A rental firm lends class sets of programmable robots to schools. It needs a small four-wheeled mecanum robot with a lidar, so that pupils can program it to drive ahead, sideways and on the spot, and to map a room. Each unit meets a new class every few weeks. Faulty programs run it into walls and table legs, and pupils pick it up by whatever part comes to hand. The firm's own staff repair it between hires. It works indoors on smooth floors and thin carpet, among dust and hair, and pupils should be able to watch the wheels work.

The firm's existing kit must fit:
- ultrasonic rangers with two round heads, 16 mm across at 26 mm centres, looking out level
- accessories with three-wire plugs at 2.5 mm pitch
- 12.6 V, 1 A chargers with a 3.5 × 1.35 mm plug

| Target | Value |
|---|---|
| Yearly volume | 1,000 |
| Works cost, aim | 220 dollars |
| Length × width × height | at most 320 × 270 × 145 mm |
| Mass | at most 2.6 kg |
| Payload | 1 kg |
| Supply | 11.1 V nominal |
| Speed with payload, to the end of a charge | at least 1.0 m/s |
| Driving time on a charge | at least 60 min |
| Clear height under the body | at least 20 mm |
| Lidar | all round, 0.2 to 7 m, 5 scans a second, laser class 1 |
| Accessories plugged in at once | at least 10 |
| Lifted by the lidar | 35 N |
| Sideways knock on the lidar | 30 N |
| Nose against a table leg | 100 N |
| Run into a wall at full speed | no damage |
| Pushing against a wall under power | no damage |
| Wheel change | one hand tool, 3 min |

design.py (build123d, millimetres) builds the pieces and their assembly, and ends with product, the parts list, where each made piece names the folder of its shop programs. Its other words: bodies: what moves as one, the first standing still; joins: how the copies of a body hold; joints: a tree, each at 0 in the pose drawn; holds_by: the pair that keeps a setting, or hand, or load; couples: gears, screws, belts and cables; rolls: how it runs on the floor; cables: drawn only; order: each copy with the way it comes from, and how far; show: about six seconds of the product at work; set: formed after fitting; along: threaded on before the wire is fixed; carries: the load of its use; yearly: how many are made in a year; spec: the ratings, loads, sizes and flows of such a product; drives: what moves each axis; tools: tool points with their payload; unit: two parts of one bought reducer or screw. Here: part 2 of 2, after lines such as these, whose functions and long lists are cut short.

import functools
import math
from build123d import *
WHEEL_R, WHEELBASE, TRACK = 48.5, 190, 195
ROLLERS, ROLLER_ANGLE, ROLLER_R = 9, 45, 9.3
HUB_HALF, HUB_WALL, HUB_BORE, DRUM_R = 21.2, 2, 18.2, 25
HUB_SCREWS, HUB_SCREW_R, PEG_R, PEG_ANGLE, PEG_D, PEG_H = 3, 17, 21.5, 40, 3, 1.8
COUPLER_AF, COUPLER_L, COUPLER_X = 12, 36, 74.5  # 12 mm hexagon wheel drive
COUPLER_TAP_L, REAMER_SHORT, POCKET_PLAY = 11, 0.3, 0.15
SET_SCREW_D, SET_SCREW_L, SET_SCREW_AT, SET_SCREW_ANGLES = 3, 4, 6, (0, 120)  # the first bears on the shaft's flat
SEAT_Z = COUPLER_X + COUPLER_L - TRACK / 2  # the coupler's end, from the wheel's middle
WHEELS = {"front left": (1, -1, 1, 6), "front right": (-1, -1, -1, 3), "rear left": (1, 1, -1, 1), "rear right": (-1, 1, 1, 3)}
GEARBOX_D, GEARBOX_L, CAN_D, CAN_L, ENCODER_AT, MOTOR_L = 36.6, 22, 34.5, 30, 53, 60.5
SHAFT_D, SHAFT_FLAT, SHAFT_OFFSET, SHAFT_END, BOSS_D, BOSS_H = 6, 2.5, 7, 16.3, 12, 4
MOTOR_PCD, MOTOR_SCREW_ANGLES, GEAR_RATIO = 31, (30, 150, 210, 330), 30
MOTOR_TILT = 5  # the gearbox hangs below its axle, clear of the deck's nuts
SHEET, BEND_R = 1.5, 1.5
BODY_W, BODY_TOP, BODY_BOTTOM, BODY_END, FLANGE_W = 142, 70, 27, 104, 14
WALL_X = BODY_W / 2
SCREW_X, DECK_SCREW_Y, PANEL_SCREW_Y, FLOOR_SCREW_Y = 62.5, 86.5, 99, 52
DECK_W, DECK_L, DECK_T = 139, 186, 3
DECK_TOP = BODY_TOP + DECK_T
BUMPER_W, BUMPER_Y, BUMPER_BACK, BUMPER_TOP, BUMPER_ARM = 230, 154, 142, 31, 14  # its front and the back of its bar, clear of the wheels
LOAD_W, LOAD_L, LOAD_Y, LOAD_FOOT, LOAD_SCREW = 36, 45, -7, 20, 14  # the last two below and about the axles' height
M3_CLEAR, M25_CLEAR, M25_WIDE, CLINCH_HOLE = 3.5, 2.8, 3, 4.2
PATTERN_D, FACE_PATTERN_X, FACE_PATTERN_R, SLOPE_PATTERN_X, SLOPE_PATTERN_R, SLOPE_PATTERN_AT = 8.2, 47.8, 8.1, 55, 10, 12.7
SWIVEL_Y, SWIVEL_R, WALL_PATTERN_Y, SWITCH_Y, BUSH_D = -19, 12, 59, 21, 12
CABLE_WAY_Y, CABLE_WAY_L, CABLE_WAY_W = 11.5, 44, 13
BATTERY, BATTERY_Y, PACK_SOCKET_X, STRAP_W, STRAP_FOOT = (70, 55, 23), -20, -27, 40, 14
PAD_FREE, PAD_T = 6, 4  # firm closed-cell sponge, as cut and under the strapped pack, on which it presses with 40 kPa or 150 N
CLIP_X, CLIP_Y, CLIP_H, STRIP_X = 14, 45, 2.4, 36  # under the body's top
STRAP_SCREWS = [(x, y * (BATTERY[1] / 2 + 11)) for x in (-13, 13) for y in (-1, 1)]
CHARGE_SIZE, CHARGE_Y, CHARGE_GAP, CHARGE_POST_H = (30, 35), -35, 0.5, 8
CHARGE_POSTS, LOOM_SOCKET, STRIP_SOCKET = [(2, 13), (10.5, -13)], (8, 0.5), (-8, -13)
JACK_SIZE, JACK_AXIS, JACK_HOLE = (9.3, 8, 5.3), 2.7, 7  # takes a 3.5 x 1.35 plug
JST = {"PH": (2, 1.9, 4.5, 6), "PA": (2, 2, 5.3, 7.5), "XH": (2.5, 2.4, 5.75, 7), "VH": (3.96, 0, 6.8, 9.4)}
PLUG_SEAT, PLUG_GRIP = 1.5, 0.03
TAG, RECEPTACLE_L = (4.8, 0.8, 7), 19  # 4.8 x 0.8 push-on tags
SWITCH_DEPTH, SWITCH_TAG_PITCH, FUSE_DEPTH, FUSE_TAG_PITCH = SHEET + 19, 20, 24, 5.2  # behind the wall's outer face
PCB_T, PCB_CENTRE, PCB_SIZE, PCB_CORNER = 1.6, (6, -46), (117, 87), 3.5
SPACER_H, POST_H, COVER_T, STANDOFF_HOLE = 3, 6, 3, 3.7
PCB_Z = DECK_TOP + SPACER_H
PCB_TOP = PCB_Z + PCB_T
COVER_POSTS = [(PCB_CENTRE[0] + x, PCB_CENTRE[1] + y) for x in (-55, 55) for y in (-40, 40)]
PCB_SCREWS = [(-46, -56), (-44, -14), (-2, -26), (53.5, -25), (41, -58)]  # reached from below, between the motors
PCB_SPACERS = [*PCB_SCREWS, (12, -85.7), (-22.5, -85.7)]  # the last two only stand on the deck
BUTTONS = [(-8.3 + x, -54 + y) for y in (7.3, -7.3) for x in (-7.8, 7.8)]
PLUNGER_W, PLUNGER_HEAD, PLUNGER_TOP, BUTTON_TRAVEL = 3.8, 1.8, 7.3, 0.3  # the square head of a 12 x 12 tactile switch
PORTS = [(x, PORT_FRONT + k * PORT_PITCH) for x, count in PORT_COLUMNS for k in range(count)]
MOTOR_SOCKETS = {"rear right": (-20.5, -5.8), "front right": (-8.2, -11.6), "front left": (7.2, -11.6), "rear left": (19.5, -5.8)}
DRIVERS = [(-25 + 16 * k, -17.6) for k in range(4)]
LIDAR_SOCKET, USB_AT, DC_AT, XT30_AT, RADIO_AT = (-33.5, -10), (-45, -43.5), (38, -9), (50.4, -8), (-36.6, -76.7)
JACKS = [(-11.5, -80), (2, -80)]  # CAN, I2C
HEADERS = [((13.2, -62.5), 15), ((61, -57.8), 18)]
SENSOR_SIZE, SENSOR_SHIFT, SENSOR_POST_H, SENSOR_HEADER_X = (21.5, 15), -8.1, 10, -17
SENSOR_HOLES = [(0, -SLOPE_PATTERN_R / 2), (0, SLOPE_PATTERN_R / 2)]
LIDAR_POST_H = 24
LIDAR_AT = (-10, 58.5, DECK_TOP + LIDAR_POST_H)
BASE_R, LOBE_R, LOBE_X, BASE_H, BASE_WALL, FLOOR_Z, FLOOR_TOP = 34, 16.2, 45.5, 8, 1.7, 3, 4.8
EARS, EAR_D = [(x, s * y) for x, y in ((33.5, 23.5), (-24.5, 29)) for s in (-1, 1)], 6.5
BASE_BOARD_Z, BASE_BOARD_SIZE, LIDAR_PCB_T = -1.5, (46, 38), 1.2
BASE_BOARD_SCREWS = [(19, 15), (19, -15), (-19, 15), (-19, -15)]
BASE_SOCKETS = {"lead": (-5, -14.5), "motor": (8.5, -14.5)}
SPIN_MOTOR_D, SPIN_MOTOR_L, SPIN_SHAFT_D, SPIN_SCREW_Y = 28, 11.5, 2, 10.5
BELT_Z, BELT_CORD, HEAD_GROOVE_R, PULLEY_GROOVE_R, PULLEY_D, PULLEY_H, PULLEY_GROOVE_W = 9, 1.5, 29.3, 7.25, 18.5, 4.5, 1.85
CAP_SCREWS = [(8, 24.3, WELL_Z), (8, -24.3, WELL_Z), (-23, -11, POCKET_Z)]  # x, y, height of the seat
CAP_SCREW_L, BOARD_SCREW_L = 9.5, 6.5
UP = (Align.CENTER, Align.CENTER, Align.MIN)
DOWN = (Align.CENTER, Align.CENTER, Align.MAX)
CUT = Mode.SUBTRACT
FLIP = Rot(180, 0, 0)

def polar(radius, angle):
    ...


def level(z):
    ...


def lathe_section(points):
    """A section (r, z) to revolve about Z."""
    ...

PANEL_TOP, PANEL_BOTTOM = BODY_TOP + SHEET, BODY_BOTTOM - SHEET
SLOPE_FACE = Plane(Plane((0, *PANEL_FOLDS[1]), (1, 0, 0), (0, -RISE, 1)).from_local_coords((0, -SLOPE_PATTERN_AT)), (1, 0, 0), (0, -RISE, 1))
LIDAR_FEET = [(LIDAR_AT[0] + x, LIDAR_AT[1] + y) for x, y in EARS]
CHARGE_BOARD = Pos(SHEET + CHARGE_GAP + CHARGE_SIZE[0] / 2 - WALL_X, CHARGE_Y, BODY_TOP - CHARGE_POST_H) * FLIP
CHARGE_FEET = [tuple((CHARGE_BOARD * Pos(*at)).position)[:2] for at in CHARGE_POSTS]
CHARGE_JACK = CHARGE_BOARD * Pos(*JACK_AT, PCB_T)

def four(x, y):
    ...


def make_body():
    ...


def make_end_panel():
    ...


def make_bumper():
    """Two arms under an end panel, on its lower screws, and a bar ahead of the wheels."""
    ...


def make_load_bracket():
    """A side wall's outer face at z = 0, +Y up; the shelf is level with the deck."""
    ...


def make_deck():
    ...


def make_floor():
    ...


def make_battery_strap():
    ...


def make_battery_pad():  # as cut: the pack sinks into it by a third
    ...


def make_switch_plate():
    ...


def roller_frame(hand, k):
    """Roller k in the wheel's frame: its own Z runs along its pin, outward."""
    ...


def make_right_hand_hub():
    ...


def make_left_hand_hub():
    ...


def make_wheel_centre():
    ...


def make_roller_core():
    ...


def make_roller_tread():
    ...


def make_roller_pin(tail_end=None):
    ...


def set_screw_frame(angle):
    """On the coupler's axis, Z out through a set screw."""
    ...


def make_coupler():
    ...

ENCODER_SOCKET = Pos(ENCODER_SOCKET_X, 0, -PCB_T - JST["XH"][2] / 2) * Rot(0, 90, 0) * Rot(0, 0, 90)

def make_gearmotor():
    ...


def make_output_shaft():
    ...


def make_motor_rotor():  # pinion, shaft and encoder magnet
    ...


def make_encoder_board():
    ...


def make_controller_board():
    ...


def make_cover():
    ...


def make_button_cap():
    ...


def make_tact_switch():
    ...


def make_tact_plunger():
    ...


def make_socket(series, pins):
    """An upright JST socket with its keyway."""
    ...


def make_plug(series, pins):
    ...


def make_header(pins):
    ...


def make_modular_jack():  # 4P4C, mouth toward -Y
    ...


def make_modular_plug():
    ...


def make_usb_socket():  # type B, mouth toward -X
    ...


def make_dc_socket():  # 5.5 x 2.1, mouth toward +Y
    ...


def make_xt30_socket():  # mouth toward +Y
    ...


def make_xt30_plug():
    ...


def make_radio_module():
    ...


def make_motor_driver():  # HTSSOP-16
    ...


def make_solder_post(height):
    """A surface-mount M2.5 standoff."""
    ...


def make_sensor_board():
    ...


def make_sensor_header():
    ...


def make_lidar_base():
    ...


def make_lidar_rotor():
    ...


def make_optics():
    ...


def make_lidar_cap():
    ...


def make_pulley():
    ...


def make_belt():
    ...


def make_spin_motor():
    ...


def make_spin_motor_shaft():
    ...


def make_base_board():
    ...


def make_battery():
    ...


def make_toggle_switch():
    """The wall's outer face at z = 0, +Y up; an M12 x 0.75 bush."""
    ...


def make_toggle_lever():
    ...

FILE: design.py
def make_fuse_holder():
    with BuildPart() as holder:
        revolve(lathe_section([(0, 3.5), (5, 3.5), (5.2, 2.5), (7.5, 2.5), (7.5, 0), (BUSH_D / 2, 0), (BUSH_D / 2, -9), (4.8, -9), (4.8, -FUSE_DEPTH), (0, -FUSE_DEPTH)]), Axis.Z)
        with Locations((0, 0, -FUSE_DEPTH)), GridLocations(0, FUSE_TAG_PITCH, 1, 2):
            Box(*TAG, align=DOWN)
        with Locations((0, 0, 3.5)):  # the cap turns out by its slot
            Box(7, 1.2, 1.5, align=DOWN, mode=CUT)
    return holder.part


def make_receptacle():
    """A crimped push-on receptacle in its insulating housing, from the root of its tag downward."""
    with BuildPart() as receptacle:
        Box(7.5, 4, RECEPTACLE_L / 2, align=DOWN)
        fillet(receptacle.edges().filter_by(Axis.Z), 1)
        Cylinder(2.4, RECEPTACLE_L, align=DOWN)
        Box(TAG[0], TAG[1] - PLUG_GRIP, TAG[2] + 0.5, align=DOWN, mode=CUT)
        with Locations((0, 0, -RECEPTACLE_L)):
            Cylinder(2.05, 6, align=UP, mode=CUT)
    return receptacle.part


def make_splice():
    with BuildPart() as splice:
        Cylinder(2.6, 14)
        Hole(1.1)
    return splice.part


def make_charge_board():
    with BuildPart() as board:
        with BuildSketch():
            RectangleRounded(*CHARGE_SIZE, 2)
            with Locations(*CHARGE_POSTS):
                Circle(1.6, mode=CUT)
            with Locations(LOOM_SOCKET), GridLocations(0, JST["VH"][0], 1, 3):
                Circle(0.85, mode=CUT)
        extrude(amount=PCB_T)
    return board.part


def make_charging_jack():  # 3.5 x 1.35, mouth toward -X
    with BuildPart() as jack:
        Box(*JACK_SIZE, align=UP)
        with BuildSketch(Plane((-JACK_SIZE[0] / 2, 0, JACK_AXIS), z_dir=(1, 0, 0))):
            Circle(1.95)
            Circle(0.65, mode=CUT)
        extrude(amount=7.5, mode=CUT)
    return jack.part


def make_grommet():
    grip = DECK_T + SHEET
    with BuildPart() as grommet:
        for z, height, more in ((0, 1.5, 4), (-grip, grip, 0), (-grip - 1.5, 1.5, 4)):
            with BuildSketch(level(z)):
                SlotOverall(CABLE_WAY_L + more, CABLE_WAY_W + more)
                SlotOverall(CABLE_WAY_L - 3, CABLE_WAY_W - 3, mode=CUT)
            extrude(amount=height)
    return grommet.part


def make_cable_clip():
    with BuildPart() as clip:
        Box(13, 10, 1.2, align=UP)
        Box(13, 5, CLIP_H + 2.2, align=UP)
        with Locations((0, 0, 1.2)):
            Box(10, 5, 2 * (CLIP_H - 1.2), align=UP, mode=CUT)
            with Locations((6, 0)):
                Box(2, 5, 0.9, align=UP, mode=CUT)
    return clip.part


def make_light_strip():
    with BuildPart() as strip:
        Box(8, 50, 0.6, align=UP)
        with GridLocations(0, 16.5, 1, 3):
            Box(5, 5, 2.2, align=UP)
    return strip.part


# ---------------------------------------------------------------- fasteners

def make_screw(d, length, head_d, head_h, key=0):
    """A domed head on z = 0, with a hexagon socket of that key or else a cross recess."""
    with BuildPart() as screw:
        with BuildSketch(Plane.XZ):
            with BuildLine():
                rim, crown = (head_d / 2, head_h * (0.2 if key else 0.45)), (head_d * 0.25, head_h)
                Polyline(crown, (0, head_h), (0, -length), (d * 0.38, -length), (d / 2, d * 0.12 - length), (d / 2, 0), (head_d / 2, 0), rim)
                RadiusArc(rim, crown, -head_d * 0.45)
            make_face()
        revolve(axis=Axis.Z)
        with BuildSketch(level(head_h)):
            if key:
                RegularPolygon(key / 2, 6, major_radius=False)
            else:
                Rectangle(head_d * 0.55, d * 0.22)
                Rectangle(d * 0.22, head_d * 0.55)
        extrude(amount=-0.6 * head_h, mode=CUT)
    return screw.part


def make_set_screw():
    with BuildPart() as screw:
        Cylinder(SET_SCREW_D / 2, SET_SCREW_L, align=DOWN)
        chamfer(screw.edges().sort_by(Axis.Z)[0], 0.35)
        with BuildSketch():
            RegularPolygon(SET_SCREW_D / 4, 6, major_radius=False)
        extrude(amount=-1.6, mode=CUT)
    return screw.part


def make_clinch_nut(d):
    with BuildPart() as nut:
        Cylinder(3.15, 1.5, align=UP)
        Cylinder(CLINCH_HOLE / 2, 0.9, align=DOWN)
        Hole(d / 2)
    return nut.part


def make_clinch_standoff():
    with BuildPart() as standoff:
        Cylinder(CLINCH_HOLE / 2, CHARGE_POST_H, align=UP)
        Hole(1.5)
    return standoff.part


def make_hexagon(across, height, bore, depth=None, stud=0):
    """A nut, or a post that is tapped to a depth and has a stud below."""
    with BuildPart() as piece:
        with BuildSketch():
            RegularPolygon(across / 2, 6, major_radius=False)
        extrude(amount=height)
        with Locations((0, 0, height)):
            Hole(bore / 2, depth)
        if stud:
            Cylinder(bore / 2, stud, align=DOWN)
    return piece.part


# ---------------------------------------------------------------- places

LIDAR = Pos(*LIDAR_AT)
SENSOR = SLOPE_FACE.location * Pos(SLOPE_PATTERN_X - polar(SLOPE_PATTERN_R, 30)[0], 0, 0)
SENSOR_BOARD = SENSOR * Pos(0, 0, SENSOR_POST_H)
BASE_BOARD = LIDAR * Pos(0, 0, BASE_BOARD_Z - LIDAR_PCB_T)
PACK = Pos(0, BATTERY_Y, BODY_BOTTOM + PAD_T)
PACK_PLUG = PACK * Pos(PACK_SOCKET_X, BATTERY[1] / 2 - 4.5, BATTERY[2] / 2 - 2.6)
CEILING = BODY_TOP - SHEET
LEVER_THROW = 16
SEATED = Pos(0, 0, PLUG_SEAT)
SPLICE = Pos(0, 36, 37) * Rot(0, 90, 0)


def on_wall(side, y):
    """On the outer face of a side wall, Z outward and Y up."""
    return Plane((side * WALL_X, y, WHEEL_R), (0, side, 0), (side, 0, 0)).location


def on_board(at, z=0):
    return Pos(*at, PCB_TOP + z)


def wheel_frame(name):
    """Z outward along the axle, X toward the first roller."""
    side, end, _, angle = WHEELS[name]
    return Plane((side * TRACK / 2, end * WHEELBASE / 2, WHEEL_R), (0, *polar(1, angle)), (side, 0, 0)).location


def motor_frame(name):
    side, end = WHEELS[name][:2]
    return Plane((side * (WALL_X - SHEET), end * WHEELBASE / 2, WHEEL_R), (0, *polar(1, 90 + end * (90 + MOTOR_TILT))), (side, 0, 0)).location


wheels = [wheel_frame(name) for name in WHEELS]
motors = [motor_frame(name) for name in WHEELS]
hands = [row[2] for row in WHEELS.values()]
rollers = [wheel * roller_frame(hand, k) for wheel, hand in zip(wheels, hands) for k in range(ROLLERS)]
couplers = [wheel * Pos(0, 0, SEAT_Z - COUPLER_L) for wheel in wheels]
encoders = [motor * Pos(SHAFT_OFFSET, 0, -ENCODER_AT) for motor in motors]
encoder_plugs = [encoder * ENCODER_SOCKET * SEATED for encoder in encoders]
motor_screws = [motor * Pos(SHAFT_OFFSET, 0, SHEET) * Pos(*polar(MOTOR_PCD / 2, a)) for motor in motors for a in MOTOR_SCREW_ANGLES]
set_screws = [coupler * set_screw_frame(angle) * Pos(0, 0, tip + SET_SCREW_L) for coupler in couplers for angle, tip in zip(SET_SCREW_ANGLES, (SHAFT_FLAT, SHAFT_D / 2 - 0.01))]
hub_screws = [wheel * Pos(*polar(HUB_SCREW_R, k * 360 / HUB_SCREWS), -HUB_WALL) * FLIP for wheel in wheels for k in range(HUB_SCREWS)]
base_sockets = {name: BASE_BOARD * Pos(*at) * FLIP for name, at in BASE_SOCKETS.items()}
strap_screws = [(x, y + BATTERY_Y) for x, y in STRAP_SCREWS]
switch, fuse = on_wall(1, SWITCH_Y), on_wall(-1, SWITCH_Y)
load_brackets = [on_wall(side, LOAD_Y) for side in (1, -1)]
load_screws = [place * Pos(0, height, SHEET) for place in load_brackets for height in (LOAD_SCREW, -LOAD_SCREW)]
receptacles = [place * Pos(0, way * pitch / 2, -depth) for place, pitch, depth in ((fuse, FUSE_TAG_PITCH, FUSE_DEPTH), (switch, SWITCH_TAG_PITCH, SWITCH_DEPTH)) for way in (-1, 1)]
loom_socket, strip_socket = CHARGE_BOARD * Pos(*LOOM_SOCKET, PCB_T) * Rot(0, 0, 90), CHARGE_BOARD * Pos(*STRIP_SOCKET, PCB_T)

if __name__ == "__main__":
    panel, right_hub, left_hub, centre, coupler = make_end_panel(), make_right_hand_hub(), make_left_hand_hub(), make_wheel_centre(), make_coupler()
    core, tread, pin = make_roller_core(), make_roller_tread(), make_roller_pin()
    gearmotor, shaft, motor_rotor, encoder = make_gearmotor(), make_output_shaft(), make_motor_rotor(), make_encoder_board()
    button, tact, plunger, xt30_plug, clip = make_button_cap(), make_tact_switch(), make_tact_plunger(), make_xt30_plug(), make_cable_clip()
    port, modular, driver, receptacle, standoff = make_socket("XH", 3), make_modular_jack(), make_motor_driver(), make_receptacle(), make_clinch_standoff()
    motor_socket, motor_plug, encoder_plug, lidar_plug = make_socket("PA", 6), make_plug("PA", 6), make_plug("XH", 6), make_plug("PH", 4)
    cover_post, spacer, lidar_post, sensor_post = make_solder_post(POST_H), make_solder_post(SPACER_H), make_hexagon(4, LIDAR_POST_H, 2.5, 8, 6), make_hexagon(4, SENSOR_POST_H, 2.5)
    m3_nut, m25_nut, bush_nut, set_screw = make_clinch_nut(3), make_clinch_nut(2.5), make_hexagon(14, 2.5, BUSH_D), make_set_screw()
    m3_screw, low_screw, m4_screw = make_screw(3, 6, 5.7, 1.65, 2), make_screw(3, 5, 6, 0.9, 2), make_screw(4, 10, 7.6, 2.2, 2.5)
    m25_screw, m25_short, m25_long, m2_screw = make_screw(2.5, 8, 5, 2.1), make_screw(2.5, 6, 5, 2.1), make_screw(2.5, 14, 5, 2.1), make_screw(2, 4, 4, 1.6)
    hub_screw, board_screw, cap_screw = make_screw(2.9, 13, 5.5, 2.4), make_screw(2.2, BOARD_SCREW_L, 4.2, 1.8), make_screw(2.2, CAP_SCREW_L, 4.2, 1.8)
    bumper, load_bracket = make_bumper(), make_load_bracket()
    assembly = Compound(children=[
        Pos(0, 0, 0) * make_body(),  # Body-1
        *[Rot(0, 0, turn) * panel for turn in (0, 180)],  # End panel
        Pos(0, 0, BODY_TOP) * make_deck(),  # Deck-1
        Pos(0, 0, PANEL_BOTTOM) * make_floor(),  # Floor-1
        Pos(0, CABLE_WAY_Y, DECK_TOP) * make_grommet(),  # Grommet-1
        *[Pos(*at, BODY_TOP - SHEET) * FLIP * m3_nut for at in four(SCREW_X, DECK_SCREW_Y) + four(SCREW_X, PANEL_SCREW_Y)],  # Clinch nut M3
        *[Pos(*at, BODY_BOTTOM + SHEET) * m3_nut for at in four(SCREW_X, PANEL_SCREW_Y) + four(SCREW_X, FLOOR_SCREW_Y) + strap_screws],  # Clinch nut M3
        *[Pos(*at, BODY_TOP - SHEET) * FLIP * m25_nut for at in LIDAR_FEET],  # Clinch nut M2.5
        *[Pos(*at, DECK_TOP) * m3_screw for at in four(SCREW_X, DECK_SCREW_Y)],  # Screw M3x6
        *[Pos(*at, PANEL_BOTTOM) * FLIP * m3_screw for at in four(SCREW_X, FLOOR_SCREW_Y) + strap_screws],  # Screw M3x6
        *[place * m3_screw for place in motor_screws],  # Screw M3x6
        *[Pos(*at, PANEL_TOP) * low_screw for at in four(SCREW_X, PANEL_SCREW_Y)],  # Panel screw
        *[Rot(0, 0, turn) * bumper for turn in (0, 180)],  # Bumper
        Pos(0, BATTERY_Y, BODY_BOTTOM) * make_battery_pad(),  # Battery pad-1
        PACK * make_battery(),  # Battery-1
        Pos(0, BATTERY_Y, BODY_BOTTOM) * make_battery_strap(),  # Battery strap-1
        Pos(STRIP_X, BATTERY_Y, CEILING) * FLIP * make_light_strip(),  # Light strip-1
        *[Pos(*at, CEILING) * FLIP * clip for at in four(CLIP_X, CLIP_Y)],  # Cable clip
        switch * make_toggle_switch(),  # Toggle switch-1
        switch * Pos(0, 0, 8) * Rot(-LEVER_THROW, 0, 0) * make_toggle_lever(),  # Toggle lever-1
        switch * make_switch_plate(),  # Switch plate-1
        fuse * make_fuse_holder(),  # Fuse holder-1
        *[place * bush_nut for place in (switch * Pos(0, 0, 0.8) * Rot(0, 0, 15), fuse * Pos(0, 0, -SHEET) * FLIP)],  # Panel nut
        *[place * receptacle for place in receptacles],  # Receptacle
        SPLICE * make_splice(),  # Splice-1
        *[Pos(*at, BODY_TOP) * FLIP * standoff for at in CHARGE_FEET],  # Clinch standoff
        CHARGE_BOARD * make_charge_board(),  # Charge board-1
        *[CHARGE_BOARD * Pos(*at, PCB_T) * m3_screw for at in CHARGE_POSTS],  # Screw M3x6
        *[Pos(*at, PANEL_BOTTOM - SHEET) * FLIP * m3_screw for at in four(SCREW_X, PANEL_SCREW_Y)],  # Screw M3x6
        *[place * load_bracket for place in load_brackets],  # Load bracket
        *[place * Pos(0, 0, -2 * SHEET) * FLIP * m3_nut for place in load_screws],  # Clinch nut M3
        *[place * m3_screw for place in load_screws],  # Screw M3x6
        CHARGE_JACK * make_charging_jack(),  # Charging jack-1
        loom_socket * make_socket("VH", 3),  # Loom socket-1
        loom_socket * SEATED * make_plug("VH", 3),  # Loom plug-1
        strip_socket * make_socket("PH", 2),  # Strip socket-1
        strip_socket * SEATED * make_plug("PH", 2),  # Strip plug-1
        *[place * gearmotor for place in motors],  # Gearmotor
        *[place * Pos(SHAFT_OFFSET, 0, 0) * motor_rotor for place in motors],  # Motor rotor
        *[place * Pos(0, 0, WALL_X - SHEET - TRACK / 2) * shaft for place in wheels],  # Output shaft
        *[place * encoder for place in encoders],  # Encoder board
        *[place * Rot(0, 0, 90) * coupler for place in couplers],  # Coupler
        *[place * set_screw for place in set_screws],  # Set screw
        *[place * turn * right_hub for place, hand in zip(wheels, hands) if hand > 0 for turn in (Rot(), FLIP)],  # Right-hand hub
        *[place * turn * left_hub for place, hand in zip(wheels, hands) if hand < 0 for turn in (Rot(), FLIP)],  # Left-hand hub
        *[place * centre for place in wheels],  # Wheel centre
        *[place * hub_screw for place in hub_screws],  # Hub screw
        *[place * Pos(0, 0, SEAT_Z + 2) * m4_screw for place in wheels],  # Wheel screw
        *[place * core for place in rollers],  # Roller core
        *[place * tread for place in rollers],  # Roller tread
        *[place * pin for place in rollers],  # Roller pin
        Pos(0, 0, PCB_Z) * make_controller_board(),  # Controller board-1
        *[Pos(*at, PCB_Z) * FLIP * spacer for at in PCB_SPACERS],  # Board spacer
        *[Pos(*at, BODY_TOP - SHEET) * FLIP * m25_screw for at in PCB_SCREWS],  # Screw M2.5x8
        *[on_board(at) * cover_post for at in COVER_POSTS],  # Cover post
        on_board((0, 0), POST_H) * make_cover(),  # Cover-1
        *[on_board(at, POST_H + COVER_T) * m25_screw for at in COVER_POSTS],  # Screw M2.5x8
        *[on_board(at) * tact for at in BUTTONS],  # Tact switch
        *[on_board(at) * plunger for at in BUTTONS],  # Tact plunger
        *[on_board(at) * button for at in BUTTONS],  # Button cap
        *[on_board(at) * port for at in PORTS],  # Port socket
        *[on_board(at) * modular for at in JACKS],  # Modular jack
        on_board(JACKS[1]) * make_modular_plug(),  # Modular plug-1
        on_board(HEADERS[0][0]) * make_header(HEADERS[0][1]),  # Short header-1
        on_board(HEADERS[1][0]) * make_header(HEADERS[1][1]),  # Long header-1
        on_board(USB_AT) * make_usb_socket(),  # USB socket-1
        on_board(DC_AT) * make_dc_socket(),  # DC socket-1
        on_board(XT30_AT) * make_xt30_socket(),  # XT30 socket-1
        *[place * xt30_plug for place in (on_board(XT30_AT), PACK_PLUG)],  # XT30 plug
        on_board(RADIO_AT) * make_radio_module(),  # Radio module-1
        *[on_board(at) * driver for at in DRIVERS],  # Motor driver
        *[on_board(MOTOR_SOCKETS[name]) * motor_socket for name in WHEELS],  # Motor socket
        *[on_board(MOTOR_SOCKETS[name]) * SEATED * motor_plug for name in WHEELS],  # Motor plug
        *[place * encoder_plug for place in encoder_plugs],  # Encoder plug
        on_board(LIDAR_SOCKET) * make_socket("PH", 4),  # Lidar socket-1
        *[place * SEATED * lidar_plug for place in (on_board(LIDAR_SOCKET), base_sockets["lead"])],  # Lidar plug
        base_sockets["lead"] * make_socket("PH", 4),  # Lidar inlet-1
        base_sockets["motor"] * make_socket("PH", 2),  # Spin motor socket-1
        base_sockets["motor"] * SEATED * make_plug("PH", 2),  # Spin motor plug-1
        *[SENSOR * Pos(*at) * sensor_post for at in SENSOR_HOLES],  # Sensor post
        SENSOR_BOARD * make_sensor_board(),  # Sensor board-1
        SENSOR_BOARD * Pos(SENSOR_HEADER_X, 0, PCB_T) * make_sensor_header(),  # Sensor header-1
        *[place * Pos(*at) * m25_short for place in (SENSOR * Pos(0, 0, -SHEET) * FLIP, SENSOR_BOARD * Pos(0, 0, PCB_T)) for at in SENSOR_HOLES],  # Screw M2.5x6
        *[Pos(*at, DECK_TOP) * lidar_post for at in LIDAR_FEET],  # Lidar post
        LIDAR * make_lidar_base(),  # Lidar base-1
        *[LIDAR * Pos(*at, BASE_H) * m25_long for at in EARS],  # Screw M2.5x14
        LIDAR * make_lidar_rotor(),  # Lidar rotor-1
        LIDAR * make_lidar_cap(),  # Lidar cap-1
        *[LIDAR * Pos(*at) * cap_screw for at in CAP_SCREWS],  # Cap screw
        BASE_BOARD * make_base_board(),  # Lidar base board-1
        *[BASE_BOARD * Pos(*at) * FLIP * board_screw for at in BASE_BOARD_SCREWS],  # Board screw
        LIDAR * make_optics(),  # Optics-1
        LIDAR * Pos(LOBE_X, 0, FLOOR_Z) * make_spin_motor(),  # Spin motor-1
        LIDAR * Pos(LOBE_X, 0, FLOOR_Z) * make_spin_motor_shaft(),  # Spin motor shaft-1
        *[LIDAR * Pos(LOBE_X, y, FLOOR_TOP) * m2_screw for y in (-SPIN_SCREW_Y, SPIN_SCREW_Y)],  # Screw M2x4
        LIDAR * Pos(LOBE_X, 0, BELT_Z) * make_pulley(),  # Pulley-1
        LIDAR * Pos(0, 0, BELT_Z) * make_belt(),  # Belt-1
    ])

# ---------------------------------------------------------------- cables

def copies(piece, first, count=1):
    return [f"{piece}-{first + k}" for k in range(count)]


def spot(place, x=0, y=0, z=0):
    return (place * Pos(x, y, z)).position


def lead(d, colour, *points, body="chassis", ways=None):
    """A cable through these points; without ways it leaves its ends straight."""
    points = [Vector(p) for p in points]
    ways = ways or [((b - p).normalized() if b != p else Vector()) + ((p - a).normalized() if a != p else Vector()) for a, p, b in zip([points[0], *points], points, [*points[1:], points[-1]])]
    return {"d": d, "finish": f"{colour} plastic", "through": [[body, [round(v, 2) for v in p], [round(v, 3) for v in w.normalized()]] for p, w in zip(points, ways)]}


def ribbon(d, cores, start, way, end, pitches=(2, 2)):
    """Cores (place in the plug, colour) side by side from plug to plug; way: points, each with the step from core to core."""
    leads = []
    for k, (place, colour) in enumerate(cores):
        middle = [Vector(p) + Vector(step) * (k - (len(cores) - 1) / 2) for p, step in way]
        first, last = (place * pitch for pitch in pitches)
        leads.append(lead(d, colour, spot(start, first, 0, 3.5), spot(start, first, 0, 9), *middle, spot(end, last, 0, 8), spot(end, last, 0, 3.5)))
    return leads


def motor_harness(i, power_loop, signal_loop):
    """Six cores of 0.33 mm2 from the controller over the deck, through the grommet and on to motor i."""
    name = list(WHEELS)[i]
    side, end = WHEELS[name][:2]
    x, across, along = side * (9.6 + 4.8 * end), (1.3, 0, 0), (0.5, 1.2, 0)
    leads = []
    for cores, loop, shift in (([(-2.5, "white"), (2.5, "red")], power_loop, 2.6), ([(-1.5, "blue"), (-0.5, "green"), (0.5, "yellow"), (1.5, "black")], signal_loop, -1.3)):
        inside = [((x + shift, 9.5, z), across) for z in (DECK_TOP + 3, BODY_TOP - 5)]
        inside += [((x + shift, 9.5 + end * 9, 59), across), *[((side * CLIP_X + shift, end * (CLIP_Y + y), CEILING - CLIP_H), across) for y in (-6, 0, 5)]]
        inside += [((side * 13 + shift, end * 59, WHEEL_R + 4), (0.6, 0, -side * end * 1.4))]
        leads += ribbon(1.2, cores, on_board(MOTOR_SOCKETS[name]) * SEATED, [(p, along) for p in loop] + inside, encoder_plugs[i], (JST["PA"][0], JST["XH"][0]))
    return leads


def sensor_lead():
    """Four cores in a grey sheath from the I2C jack to the nose sensor."""
    bow = ThreePointArc((1, -97, 87), (3.5, -121, 91.5), (13, -133, 77.5))
    sheath, ways = [bow @ (k / 5) for k in range(6)], [bow % (k / 5) for k in range(6)]
    header, leads = SENSOR_BOARD * Pos(SENSOR_HEADER_X, 0, PCB_T + 1.25), [lead(5, "#b9b7a2", *sheath, ways=ways)]
    for n, colour in zip((-1.5, -0.5, 0.5, 1.5), ("green", "white", "black", "blue")):
        inner = [p + (n * 0.9, 0, 0) for p in sheath]
        leads.append(lead(1, colour, spot(on_board(JACKS[1]), n * 1.2, -6, 7.5), spot(on_board(JACKS[1]), n * 1.2, -11, 7.5), *inner, spot(header, -7, n * 2), spot(header, -2.5, n * 2.54)))
    return leads


# Rails. 11.1 V: the pack (15 A), through its XT30 plug, the 10 A time-lag fuse, the toggle and a second XT30 plug, in 1.3 mm2 wire. With both converters at full load
#   it gives 9.1 A at the wheels' rated torque, and 13.6 A for the moment in which all four run into their current limit.
#   5 V 3 A: TPS5430 on the controller, for the lidar, the jacks and the 3.3 V regulator. 5 V 3 A: a second TPS5430 for the twelve ports, from the pack or the DC socket;
#   it runs only while the first does. So the toggle cuts all drives: wheels, lidar and ports.
#   3.3 V 1 A: AP7361C, for the radio module, encoders, inertial sensor, CAN transceiver and port driver. USB feeds this regulator alone, through a diode, with 0.42 A at most.
# USB data: both lines pass a TPD2E2U06 TVS array beside the socket on their way to the radio module.
# Charging: a 12.6 V 1 A charger with a 3.5 x 1.35 plug; the ports' 5.5 mm supply doesn't fit. On the charge board a 2 A 16 V resettable fuse and a diode lead on
#   to the loom behind the main fuse, so the jack's pin is dead and a reversed plug does nothing.
# Loom: crimped and tested on the bench, then pushed on: four insulated receptacles, two XT30 plugs, and a VH plug on three branches of 0.75 mm2 for the charge board.
# Wheel motors (2.2 ohms, 0.26 N m an ampere above 0.2 A): a DRV8874 each, by the red and white cores, through PA and XH plugs that bear 3 A.
#   Rated torque takes 1.5 A, with 5 W in the winding and 0.6 W in the driver; a loaded wheel slips before that, at 0.30 N m. Peak torque takes 2.4 A, and the drivers limit at 2.6 A.
#   A comparator stops all four drivers, whatever the program does, when one motor's current averages over 1.6 A: after 10 s of stall.
# Encoders: blue and black cores supply them; green and yellow go to the radio module's counters.
# Lidar (5 V, 0.24 A): four cores to its inlet, for supply, data and motor speed; its own board feeds the head, and the spin motor by the red and black pair.
# Nose sensor: 5 V and I2C by the grey lead. Light strip: 11.1 V from behind the toggle, through a 0.1 A resettable fuse and a PH plug on the charge board.
SIDEWAYS = (0.4, 1.2, 0)
pack_plus, pack_minus = spot(PACK_PLUG, -2.5, 10, 2.6), spot(PACK_PLUG, 2.5, 10, 2.6)
fuse_in, fuse_out, switch_in, switch_out = ([spot(place, 0, 0, z - RECEPTACLE_L) for z in (5.5, -1)] for place in receptacles)
loom_charge, loom_minus, loom_lamp = ([spot(loom_socket * SEATED, k * JST["VH"][0], 0, z) for z in (7.5, 11)] for k in (-1, 0, 1))
cables = [
    *motor_harness(0, [(15, -5, 99), (20, 3, 106), (9, 10, 108), (-5, 15, 102), (-7, 17, 93), (3, 14, 85)], [(12, -6, 93), (20, 3, 93), (15, 10, 87), (6, 10, 82)]),
    *motor_harness(1, [(-11, -5, 95), (-18, 6, 99), (-17, 15, 94), (-7, 13, 84)], [(-13, -6, 94), (-22, 3, 94), (-19, 9, 88), (-9, 9.5, 82)]),
    *motor_harness(2, [(23, 0, 95), (32, 8, 92), (28, 16, 87), (19, 13, 82)], [(21, 0, 94), (23, 8, 93), (18, 12, 85)]),
    *motor_harness(3, [(-25, -2, 96), (-35, 2, 97), (-42, 7, 91), (-36, 12, 82), (-19, 12, 82)], [(-22, 0, 94), (-23, 8, 92), (-19, 11, 84)]),
    *ribbon(1.2, [(-1.5, "white"), (-0.5, "red"), (0.5, "black"), (1.5, "#30284a")], on_board(LIDAR_SOCKET) * SEATED,
            [(p, SIDEWAYS) for p in [(-42, -4, 100), (-46, 2, 108), (-42, 7, 111), (-37, 13, 103), (-33, 18, 89), (-27, 28, 80), (-18, 39, 78.5)]], base_sockets["lead"] * SEATED),
    *[lead(1.3, colour, spot(LIDAR, LOBE_X + 8, 6 + n, FLOOR_Z - SPIN_MOTOR_L), *[Vector(p) + (0, 0, n) for p in [(49, 62, 83.5), (55, 54, 82), (55, 42, 80), (47, 31, 79.5), (33, 26, 80), (18, 28, 81), (3, 35, 77)]],
           spot(base_sockets["motor"], n, 0, 11.5), spot(base_sockets["motor"], n, 0, 5)) for n, colour in ((1, "red"), (-1, "black"))],
    *sensor_lead(),
    # The pack's leads lie in loops, so that the floor drops far enough to pull its plug
    lead(2.2, "red", pack_plus, (-29.5, 24, 39), (-25, 42, 36), (-13, 49, 39), (-5, 38, 44), (-12, 24, 46), *fuse_in[::-1]),
    lead(2.2, "red", *fuse_out, (-14, 23, 52), (2, 28, 49), (18, 24, 40), *switch_in[::-1]),
    lead(2.2, "red", *switch_out, (22, 19.5, 58), (13.5, 15.5, 61), (10.5, 14, 69), (10.5, 14, 76), (18, 18, 84), (31, 17, 86), (44, 11, 82), spot(on_board(XT30_AT), -2.5, 10, 2.6)),
    lead(2.2, "black", pack_minus, (-23.5, 24, 39), (-18, 33, 37), *[spot(SPLICE, 0, 0, z) for z in (-9, -7, 7, 9)], (17, 31, 41), (14, 21, 50), (8, 14.5, 59), (7.5, 14, 68), (7.5, 14, 77),
         (16, 20, 87), (36, 19, 82), (50, 11, 80.5), spot(on_board(XT30_AT), 2.5, 10, 2.6)),
    lead(1.8, "red", *loom_charge, (-45, -23, 41), (-42, -6, 46), (-38, 8, 55), (-29, 8, 59), (-18, 7, 58), (-13, 14, 55), (-18, 20.5, 52), *fuse_out[::-1]),  # the loom's branches
    lead(1.8, "black", *loom_minus, (-46, -26, 38), (-45, 0, 35), (-41, 22, 34), (-28, 34, 33), (-15, 36.5, 35), spot(SPLICE, 0, 0, -7), spot(SPLICE)),
    lead(1.8, "orange", *loom_lamp, (-48, -29, 36), (-49, -8, 42), (-44, 10, 57), (-28, 28, 61), (0, 31, 57), (20, 25, 58), *switch_out[::-1]),
    *[lead(1.2, colour, (STRIP_X + 2 * n, 4, CEILING - 0.6), (STRIP_X + 1.5 * n, 9, 66.5), (30, 14 + n, 65.5), (22 - n, 10, 65), (14, -3 + n, 64), (-20, -9 + n, 63), (-42, -10 + n, 56), (-54, -14 + n, 46), (-60.5 + n, -18.5, 45.5),
           spot(strip_socket * SEATED, n, 0, 9), spot(strip_socket * SEATED, n, 0, 3.5)) for n, colour in ((1, "red"), (-1, "black"))],  # light strip
]

# ---------------------------------------------------------------- product

GEARMOTOR = "JGB37-3530 reducer gearbox 30:1 with DC motor 12 V 12 W and Hall encoder, 330 rpm, stall 1.37 N m at 5.5 A"
LIDAR_UNIT = "triangulation lidar with its motor and belt, X2 type, 0.15 to 8 m, 6 Hz, class 1, 5 V 1.2 W"
TACT_SWITCH = "tactile switch 12 x 12 x 7.3 with 3.8 square head, 12 V 50 mA"
TOGGLE = "toggle switch KN3 on-off 12 V 15 A, 4.8 push-on tags"
hub_names = [copies("Right-hand hub" if hand > 0 else "Left-hand hub", 1 + 2 * hands[:i].count(hand), 2) for i, hand in enumerate(hands)]
roller_names = [f"{name} roller {k + 1}" for name in WHEELS for k in range(ROLLERS)]
soldered = [*copies("Board spacer", 1, len(PCB_SPACERS)), *copies("Cover post", 1, 4), *copies("Tact switch", 1, 4), *copies("Port socket", 1, len(PORTS)), *copies("Modular jack", 1, 2),
            "Short header-1", "Long header-1", "USB socket-1", "DC socket-1", "XT30 socket-1", "Radio module-1", *copies("Motor driver", 1, 4), *copies("Motor socket", 1, 4), "Lidar socket-1"]
lidar_head = ["Lidar rotor-1", "Lidar cap-1", *copies("Cap screw", 1, 3), "Optics-1"]
lidar_unit = ["Lidar base-1", "Lidar base board-1", *copies("Board screw", 1, 4), "Lidar inlet-1", "Spin motor socket-1", "Spin motor plug-1", "Spin motor-1", *copies("Screw M2x4", 1, 2),
              "Spin motor shaft-1", "Pulley-1", "Belt-1", *lidar_head]
charge_parts = ["Charging jack-1", "Loom socket-1", "Strip socket-1"]


def made(folder, material, finish):
    return {"folder": folder, "material": material, "finish": finish}


def bought(name, finish, grams, material="PA6", **more):
    return {"bought": name, "finish": finish, "material": material, "grams": grams, **more}


def thread(male, d, pitch, z0, z1, at=(0, 0)):
    return {"male": male, "d": d, "pitch": pitch, "from": [*at, z0], "to": [*at, z1]}


def axis_of(place, way=(0, 0, 1)):
    return [round(v, 6) for v in spot(place, *way) - spot(place)]


def hinge(name, on, place, **more):
    return {"name": name, "type": "hinge", "on": on, "moves": name, "at": list(spot(place)), "axis": axis_of(place), **more}


def put(names, way=(0, 0, 1), travel=30):
    return {"put": [names] if isinstance(names, str) else names, "from": list(way), "travel": travel}

def wheel_steps(i):
    out, first = axis_of(wheels[i]), i * ROLLERS
    steps = [{"put": hub_names[i][:1]}, put(hub_names[i][1], axis_of(wheels[i], (0, 0, -1))), put(f"Wheel centre-{i + 1}", out),
             put(copies("Hub screw", 1 + i * HUB_SCREWS, HUB_SCREWS), axis_of(wheels[i], (0, 0, -1)), 40)]
    for n in range(first, first + ROLLERS):  # a tread is not slid on but moulded round its core
        steps += [{"group": f"roller {n + 1}", "steps": [{"put": [f"Roller core-{n + 1}"]}, put(f"Roller tread-{n + 1}", axis_of(rollers[n]), 45)]},
                  put(f"@roller {n + 1}", axis_of(rollers[n], (1, 0, 0))), put(f"Roller pin-{n + 1}", axis_of(rollers[n], (0, 0, -1)), 60)]
    return [put(f"Coupler-{i + 1}", out, 20), *[put(f"Set screw-{2 * i + k + 1}", axis_of(set_screws[2 * i + k]), 10) for k in (0, 1)],
            {"group": f"wheel {i + 1}", "steps": steps}, put(f"@wheel {i + 1}", out, 50), put(f"Wheel screw-{i + 1}", out)]


def motor_steps(i):
    side, end = list(WHEELS.values())[i][:2]
    return [{"put": [f"{piece}-{i + 1}" for piece in ("Gearmotor", "Motor rotor", "Output shaft", "Encoder board")], "path": [[-side * 17, 0, 0], [0, end * 70, 0]]},
            put(copies("Screw M3x6", 13 + 4 * i, 4), (side, 0, 0))]


BELOW = (0, 0, -1)
slope_up = axis_of(SENSOR)

product = {
    "name": "Mecanum teaching robot with lidar",
    "yearly": 1000,
    "pieces": {
        "Body": made("body", "aluminium 5052-H32", "black paint"),
        "End panel": made("end_panel", "aluminium 5052-H32", "#ecebe4 paint"),
        "Deck": made("deck", "acrylic", "#10151c plastic"),
        "Floor": made("floor", "aluminium 5052-H32", "black paint"),
        "Bumper": made("bumper", "aluminium 5052-H32", "black paint"),
        "Load bracket": made("load_bracket", "aluminium 5052-H32", "black paint"),
        "Battery strap": made("battery_strap", "aluminium 5052-H32", "aluminium"),
        "Battery pad": made("battery_pad", "foam", "dark grey plastic"),
        "Switch plate": made("switch_plate", "aluminium 5052-H32", "aluminium"),
        "Coupler": {**made("coupler", "aluminium 6061-T6", "black anodised aluminium"), "threads": [thread(False, 4, 0.7, COUPLER_L, COUPLER_L - COUPLER_TAP_L)]},
        "Right-hand hub": made("right_hand_hub", "ABS", "#161618 plastic"),
        "Left-hand hub": made("left_hand_hub", "ABS", "#161618 plastic"),
        "Wheel centre": made("wheel_centre", "ABS", "#45433f plastic"),
        "Roller core": made("roller_core", "acetal (POM)", "white plastic"),
        "Roller tread": made("roller_tread", "TPE", "#252525 plastic"),
        "Roller pin": {**made("roller_pin", "cold-heading steel C10C", "blackened steel"), "set": True},
        "Controller board": made("controller_board", "FR4", "#1c1c1e plastic"),
        "Cover": made("cover", "acrylic", "clear"),
        "Sensor board": made("sensor_board", "FR4", "#4a1a60 plastic"),
        "Charge board": made("charge_board", "FR4", "green plastic"),
        "Lidar base": bought(LIDAR_UNIT, "#141416 plastic", 36, "ABS"),
        "Lidar rotor": bought(LIDAR_UNIT, "#141416 plastic", 24, "ABS"),
        "Lidar cap": bought(LIDAR_UNIT, "#16181c plastic", 36, "ABS"),
        "Optics": bought(LIDAR_UNIT, "#2a1020 plastic", 9, "PC"),
        "Lidar base board": bought(LIDAR_UNIT, "green plastic", 9, "FR4"),
        "Lidar inlet": bought(LIDAR_UNIT, "#f0f0e8 plastic", 0.2),
        "Spin motor": bought(LIDAR_UNIT, "blackened steel", 22, "steel DC01"),
        "Spin motor shaft": bought(LIDAR_UNIT, "steel", 0.4, "steel C45"),
        "Spin motor socket": bought(LIDAR_UNIT, "#f0f0e8 plastic", 0.1),
        "Spin motor plug": bought(LIDAR_UNIT, "#f0f0e8 plastic", 0.1),
        "Pulley": bought(LIDAR_UNIT, "#c8c8cc plastic", 1.3, "acetal (POM)"),
        "Belt": bought(LIDAR_UNIT, "black rubber", 0.4, "rubber NBR"),
        "Screw M2x4": bought(LIDAR_UNIT, "zinc steel", 0.2, "cold-heading steel C10C"),
        "Board screw": bought(LIDAR_UNIT, "zinc steel", 0.3, "cold-heading steel C10C"),
        "Cap screw": bought(LIDAR_UNIT, "blackened steel", 0.4, "cold-heading steel C10C"),
        "Gearmotor": bought(GEARMOTOR, "zinc steel", 168, "steel DC01", threads=[thread(False, 3, 0.5, 0, -8, list(Vector(polar(MOTOR_PCD / 2, a)) + (SHAFT_OFFSET, 0))[:2]) for a in range(30, 360, 60)]),
        "Motor rotor": bought(GEARMOTOR, "dark grey plastic", 10, "steel C45"),
        "Output shaft": bought(GEARMOTOR, "steel", 7, "steel C45"),
        "Encoder board": bought(GEARMOTOR, "green plastic", 5, "FR4"),
        "Battery": bought("lithium-ion pack 3S 11.1 V 2600 mAh of 20 A cells, 70 x 55 x 23, with 15 A protection board, thermistor and XT30 socket", "#2456b0 plastic", 160, "PVC"),
        "Toggle switch": bought(TOGGLE, "chrome", 18, "brass C360", threads=[thread(True, BUSH_D, 0.75, -SHEET, 11)]),
        "Toggle lever": bought(TOGGLE, "chrome", 3, "brass C360"),
        "Panel nut": bought("panel nut M12 x 0.75, 14 across flats", "chrome", 1.2, "brass C360", threads=[thread(False, BUSH_D, 0.75, 0, 2.5)]),
        "Fuse holder": bought("panel fuse holder with 4.8 push-on tags and 5 x 20 time-lag fuse 10 A", "black plastic", 6, threads=[thread(True, BUSH_D, 0.75, 0, -9)]),
        "Receptacle": bought("fully insulated crimp receptacle 4.8 x 0.8 for 1.5 to 2.5 mm2, 16 A", "#2860c0 plastic", 0.9),
        "Splice": bought("insulated crimp splice on the black lead, 1.5 to 2.5 mm2", "#2860c0 plastic", 0.8),
        "Charging jack": bought("DC socket 3.5 x 1.35 for a board, 18 V 5 A", "black plastic", 0.6),
        "Loom socket": bought("JST VH socket B3P-VH-B 10 A", "#f0f0e8 plastic", 0.8),
        "Loom plug": bought("JST VH plug VHR-3N 10 A", "#f0f0e8 plastic", 0.8),
        "Strip socket": bought("JST PH socket B2B-PH-K 2 A", "#f0f0e8 plastic", 0.1),
        "Strip plug": bought("JST PH plug PHR-2 2 A", "#f0f0e8 plastic", 0.1),
        "Light strip": bought("self-adhesive blue LED strip 12 V 0.24 W, 50 x 8", "#58c8ff plastic", 1, "PET"),
        "Cable clip": bought("self-adhesive flat cable clip, 10 wide", "black plastic", 0.4),
        "Grommet": bought("oval grommet for a 44 x 13 slot", "black rubber", 2, "rubber EPDM"),
        "Tact switch": bought(TACT_SWITCH, "black plastic", 0.7),
        "Tact plunger": bought(TACT_SWITCH, "black plastic", 0.2),
        "Button cap": bought("round cap 11.5 for a 12 x 12 tactile switch, 3.8 square socket", "#cfcfb4 plastic", 0.5, "ABS"),
        "Port socket": bought("JST XH socket B3B-XH-A 3 A", "#f0f0e8 plastic", 0.3),
        "Motor driver": bought("DRV8874 bridge driver 37 V 6 A, 0.2 ohms", "black plastic", 0.1),
        "Motor socket": bought("JST PA socket B06B-PASK 3 A", "#f0f0e8 plastic", 0.4),
        "Motor plug": bought("JST PA plug PAP-06V-S 3 A", "#f0f0e8 plastic", 0.4),
        "Encoder plug": bought("JST XH plug XHP-6 3 A", "#f0f0e8 plastic", 0.5),
        "Lidar socket": bought("JST PH socket B4B-PH-K", "#f0f0e8 plastic", 0.2),
        "Lidar plug": bought("JST PH plug PHR-4", "#f0f0e8 plastic", 0.2),
        "Modular jack": bought("modular jack 4P4C with two board-lock pegs", "black plastic", 2),
        "Modular plug": bought("modular plug 4P4C", "clear", 0.8, "PC"),
        "Short header": bought("pin socket 1 x 15, 2.54 mm", "black plastic", 1.3),
        "Long header": bought("pin socket 1 x 18, 2.54 mm", "black plastic", 1.5),
        "USB socket": bought("USB type B socket", "chrome", 3.5, "brass C260"),
        "DC socket": bought("DC socket 5.5 x 2.1, 12 V 5 A", "black plastic", 1.5),
        "XT30 socket": bought("XT30PW-M connector 15 A", "#e0b414 plastic", 1.2),
        "XT30 plug": bought("XT30U-F plug 15 A", "#e0b414 plastic", 1),
        "Radio module": bought("ESP32-S3-WROOM-1 radio module 3.3 V 0.5 W", "zinc steel", 2.5, "FR4"),
        "Sensor header": bought("wire-to-board header 1 x 4, 2.54 mm", "black plastic", 0.2),
        "Cover post": bought("surface-mount standoff M2.5 x 6", "blackened steel", 0.8, "steel DC01", threads=[thread(False, 2.5, 0.45, POST_H, -1.4)]),
        "Board spacer": bought("surface-mount standoff M2.5 x 3", "blackened steel", 0.4, "steel DC01", threads=[thread(False, 2.5, 0.45, SPACER_H, -1.4)]),
        "Sensor post": bought("hexagon standoff M2.5 x 10, female", "brass", 0.8, "brass C360", threads=[thread(False, 2.5, 0.45, 0, SENSOR_POST_H)]),
        "Lidar post": bought("hexagon standoff M2.5 x 24, male and female", "brass", 2.7, "brass C360",
                             threads=[thread(False, 2.5, 0.45, LIDAR_POST_H, LIDAR_POST_H - 8), thread(True, 2.5, 0.45, 0, -6)]),
        "Clinch standoff": {"bought": "STANDOFF M3x8"},
        "Clinch nut M3": {"bought": "CLINCH M3"},
        "Clinch nut M2.5": {"bought": "CLINCH M2.5"},
        "Screw M3x6": {"bought": "ISO7380 M3x6", "finish": "blackened steel"},  # with a nylon locking patch
        "Panel screw": bought("ultra-low head socket screw M3 x 5 with locking patch", "blackened steel", 0.4, "bolt steel 23MnB4", threads=[thread(True, 3, 0.5, 0, -5)]),
        "Wheel screw": {"bought": "ISO7380 M4x10", "finish": "blackened steel"},  # with a nylon locking patch, since thread locker cracks ABS
        "Set screw": {"bought": "ISO4026 M3x4"},  # with thread locker
        "Screw M2.5x6": {"bought": "ISO7045 M2.5x6"},
        "Screw M2.5x8": {"bought": "ISO7045 M2.5x8"},
        "Screw M2.5x14": {"bought": "ISO7045 M2.5x14"},
        "Hub screw": {"bought": "TAPPING 2.9x13"},
    },
    "bodies": {
        "chassis": ["Body-1"],
        **{f"{name} wheel": [f"Output shaft-{i + 1}", f"Coupler-{i + 1}", *copies("Set screw", 1 + 2 * i, 2), *hub_names[i], f"Wheel centre-{i + 1}", f"Wheel screw-{i + 1}",
                             *copies("Hub screw", 1 + i * HUB_SCREWS, HUB_SCREWS), *copies("Roller pin", 1 + i * ROLLERS, ROLLERS)] for i, name in enumerate(WHEELS)},
        **{f"{name} rotor": [f"Motor rotor-{i + 1}"] for i, name in enumerate(WHEELS)},
        **{name: [f"Roller core-{n + 1}", f"Roller tread-{n + 1}"] for n, name in enumerate(roller_names)},
        "lidar head": lidar_head,
        "lidar pulley": ["Pulley-1", "Spin motor shaft-1"],
        "power switch": ["Toggle lever-1"],
        **{f"button {k}": [f"Tact plunger-{k}", f"Button cap-{k}"] for k in range(1, 5)},
    },
    "joins": [
        *[[nut, "Body-1", "press"] for nut in copies("Clinch nut M3", 1, 16) + copies("Clinch nut M3", 21, 4) + copies("Clinch nut M2.5", 1, 4) + copies("Clinch standoff", 1, 2)],
        *[[nut, "Battery strap-1", "press"] for nut in copies("Clinch nut M3", 17, 4)],
        ["Battery pad-1", "Floor-1", "glue"], *[[piece, "Body-1", "glue"] for piece in ("Light strip-1", *copies("Cable clip", 1, 4))],  # self-adhesive
        *[[f"Roller tread-{n + 1}", f"Roller core-{n + 1}", "overmould"] for n in range(len(rollers))],
        *[[f"Roller pin-{n + 1}", hub_names[n // ROLLERS][0], "stake"] for n in range(len(rollers))],
        *[[part, "Controller board-1", "solder"] for part in soldered],
        *[[f"Button cap-{k}", f"Tact plunger-{k}", "press"] for k in range(1, 5)],
        *[[f"Motor plug-{k}", f"Motor socket-{k}", "press"] for k in range(1, 5)],
        *[[f"Encoder plug-{k}", f"Encoder board-{k}", "press"] for k in range(1, 5)],
        *[[receptacle, part, "press"] for receptacle, part in zip(copies("Receptacle", 1, 4), ["Fuse holder-1"] * 2 + ["Toggle switch-1"] * 2)],
        ["Lidar plug-1", "Lidar socket-1", "press"], ["Lidar plug-2", "Lidar inlet-1", "press"], ["XT30 plug-1", "XT30 socket-1", "press"], ["XT30 plug-2", "Battery-1", "press"],
        ["Loom plug-1", "Loom socket-1", "press"], ["Strip plug-1", "Strip socket-1", "press"],
        ["Modular plug-1", "Modular jack-2", "press"],  # plugs hold by their contacts' springs, and this one by its latch
        ["Sensor header-1", "Sensor board-1", "solder"], *[[part, "Charge board-1", "solder"] for part in charge_parts],
    ],
    "joints": [
        *[hinge(f"{name} wheel", "chassis", Location(spot(place), (0, 90, 0))) for name, place in zip(WHEELS, wheels)],
        *[hinge(f"{name} rotor", "chassis", Location(spot(place, SHAFT_OFFSET), (0, 90, 0))) for name, place in zip(WHEELS, motors)],
        *[hinge(name, name.split(" roller")[0] + " wheel", place) for name, place in zip(roller_names, rollers)],
        hinge("lidar head", "chassis", LIDAR * Pos(0, 0, FLOOR_TOP)),
        hinge("lidar pulley", "chassis", LIDAR * Pos(LOBE_X, 0, BELT_Z)),
        hinge("power switch", "chassis", switch * Pos(0, 0, 8) * Rot(0, 90, 0), range=[0, 2 * LEVER_THROW], holds_by=["Toggle switch-1", "Toggle lever-1"]),
        # A button holds no setting: the dome in its switch pushes it back
        *[{**hinge(f"button {k}", "chassis", on_board(at, 2) * FLIP), "type": "slide", "range": [0, BUTTON_TRAVEL], "holds_by": [f"Tact switch-{k}", f"Tact plunger-{k}"]} for k, at in enumerate(BUTTONS, 1)],
    ],
    "couples": [
        *[{"follows": f"{name} rotor", "drive": f"{name} wheel", "ratio": GEAR_RATIO, "between": [f"Motor rotor-{i + 1}", f"Output shaft-{i + 1}"], "unit": True} for i, name in enumerate(WHEELS)],
        {"follows": "lidar pulley", "drive": "lidar head", "between": ["Pulley-1", "Lidar rotor-1"], "belt": "Belt-1"},
    ],
    "drives": [  # from the pack a wheel runs at 300 rpm when free, and at 210 under its rated torque
        *[{"joint": f"{name} wheel", "by": [f"Gearmotor-{i + 1}", f"Output shaft-{i + 1}"], "rated": 0.34, "peak": 0.57, "speed": 1800, "brake": False} for i, name in enumerate(WHEELS)],
        {"joint": "lidar head", "by": ["Spin motor-1", "Spin motor shaft-1"], "rated": 0.003, "peak": 0.008, "speed": 2160, "brake": False},
    ],
    # It also runs sideways and turns on the spot, on its rollers; only straight travel is listed
    "rolls": {"along": [0, -1, 0], "wheels": [[f"{name} wheel", *copies("Roller tread", 1 + i * ROLLERS, ROLLERS)] for i, name in enumerate(WHEELS)]},
    "tools": [{"on": f"Load bracket-{k}", "at": [side * (WALL_X + LOAD_L / 2), LOAD_Y, DECK_TOP], "payload_kg": 0.5} for k, side in ((1, 1), (2, -1))],
    "carries": [{"on": copies("Load bracket", 1, 2), "newtons": 10}],
    "cables": cables,
    "order": [
        {"put": ["Body-1"]},
        # The clinch nuts go into the flat blank, before it is folded and coated
        put(copies("Clinch nut M3", 1, 8) + copies("Clinch nut M2.5", 1, 4), BELOW, 5), put(copies("Clinch nut M3", 9, 8), travel=5), put(copies("Clinch nut M3", 21, 2), (-1, 0, 0), 5), put(copies("Clinch nut M3", 23, 2), (1, 0, 0), 5), put(copies("Clinch standoff", 1, 2), travel=10),
        put("Deck-1"), put(copies("Screw M3x6", 1, 4)), put("Grommet-1"),
        {"group": "controller", "steps": [
            {"put": ["Controller board-1"]}, put(soldered[:len(PCB_SPACERS)], BELOW), put(soldered[len(PCB_SPACERS):] + copies("Tact plunger", 1, 4)),
            put(copies("Button cap", 1, 4)), put("Cover-1"), put(copies("Screw M2.5x8", len(PCB_SCREWS) + 1, 4))]},
        put("@controller"), put(copies("Screw M2.5x8", 1, len(PCB_SCREWS)), BELOW, 15),
        put(["Light strip-1", *copies("Cable clip", 1, 4)], BELOW, 10),
        {"put": ["Toggle switch-1", "Toggle lever-1"], "path": [[-14, 0, 0], [-20, 0, -4]]}, *[{"put": [name], "path": [[12, 0, 0], [20, 0, 5]]} for name in ("Switch plate-1", "Panel nut-1")],
        put("Fuse holder-1", (-1, 0, 0), 35), put("Panel nut-2", (1, 0, 0)),
        {"group": "charger", "steps": [{"put": ["Charge board-1"]}, put(charge_parts, BELOW)]},
        {"put": ["@charger"], "path": [[0, 0, -10], [16, 0, 0], [0, 0, -40]]}, put(copies("Screw M3x6", 29, 2), BELOW, 15),
        put(copies("Receptacle", 1, 2), (1, 0, 0), 10), put(copies("Receptacle", 3, 2), (-1, 0, 0), 10), put(["Loom plug-1", "Strip plug-1", "Splice-1"], BELOW, 12),
        *[step for i in range(4) for step in motor_steps(i)],
        *[put(f"Encoder plug-{i + 1}", axis_of(place), 10) for i, place in enumerate(encoder_plugs)],
        put(copies("Motor plug", 1, 4)), put("XT30 plug-1", (0, 1, 0), 10),
        {"group": "lidar", "steps": [{"put": lidar_unit}, put("Lidar plug-2", BELOW)]},
        put(copies("Lidar post", 1, 4)), put("@lidar"), put(copies("Screw M2.5x14", 1, 4)), put("Lidar plug-1"),
        {"group": "nose", "steps": [
            {"put": ["End panel-1"]}, put(copies("Sensor post", 1, 2), slope_up), put(copies("Screw M2.5x6", 1, 2), [-v for v in slope_up], 10),
            put("Sensor board-1", slope_up), put("Sensor header-1", slope_up), put(copies("Screw M2.5x6", 3, 2), slope_up)]},
        put("@nose", (0, -1, 0), 50), put("End panel-2", (0, 1, 0), 50), put(copies("Panel screw", 1, 4)), put(copies("Bumper", 1, 2), BELOW), put(copies("Screw M3x6", 31, 4), BELOW, 15),
        put("Modular plug-1", (0, -1, 0), 15),
        {"group": "floor", "steps": [
            {"put": ["Floor-1"]}, put("Battery pad-1"), put("Battery-1"),
            {"group": "strap", "steps": [{"put": ["Battery strap-1"]}, put(copies("Clinch nut M3", 17, 4))]}, put("@strap"), put(copies("Screw M3x6", 9, 4), BELOW),
            put("XT30 plug-2", (0, 1, 0), 10)]},
        put("@floor", BELOW, 40), put(copies("Screw M3x6", 5, 4), BELOW, 15),
        put("Load bracket-1", (1, 0, 0)), put(copies("Screw M3x6", 35, 2), (1, 0, 0), 15), put("Load bracket-2", (-1, 0, 0)), put(copies("Screw M3x6", 37, 2), (-1, 0, 0), 15),
        *[step for i in range(4) for step in wheel_steps(i)],
    ],
    "show": [
        {"light": True, "seconds": 0.3},
        {"move": {"button 1": BUTTON_TRAVEL}, "seconds": 0.2},
        {"move": {"button 1": 0, "lidar head": 360}, "seconds": 0.7},
        {"move": {"roll": 300, "lidar head": 1440}, "seconds": 2},
        {"move": {"lidar head": 1800}, "seconds": 0.7, "steady": True},
        {"move": {"roll": 0, "lidar head": 2880}, "seconds": 2},
        {"move": {"power switch": 2 * LEVER_THROW}, "seconds": 0.3},
        {"light": False, "seconds": 0.3},
    ],
    "spec": {"size": [238, 308, 127.5], "grams": 2600, "volts": 11.1,
             "loads": [{"on": "Lidar cap-1", "newtons": 35, "way": [0, 0, 1]}, {"on": "Lidar cap-1", "newtons": 30, "way": [0, 1, 0]},  # lifted by the head; a knock on it
                       {"on": "Bumper-1", "newtons": 100, "way": [0, 1, 0], "at": [0, -BUMPER_Y, BUMPER_TOP - 2]}]},  # a bump into a table's leg
}
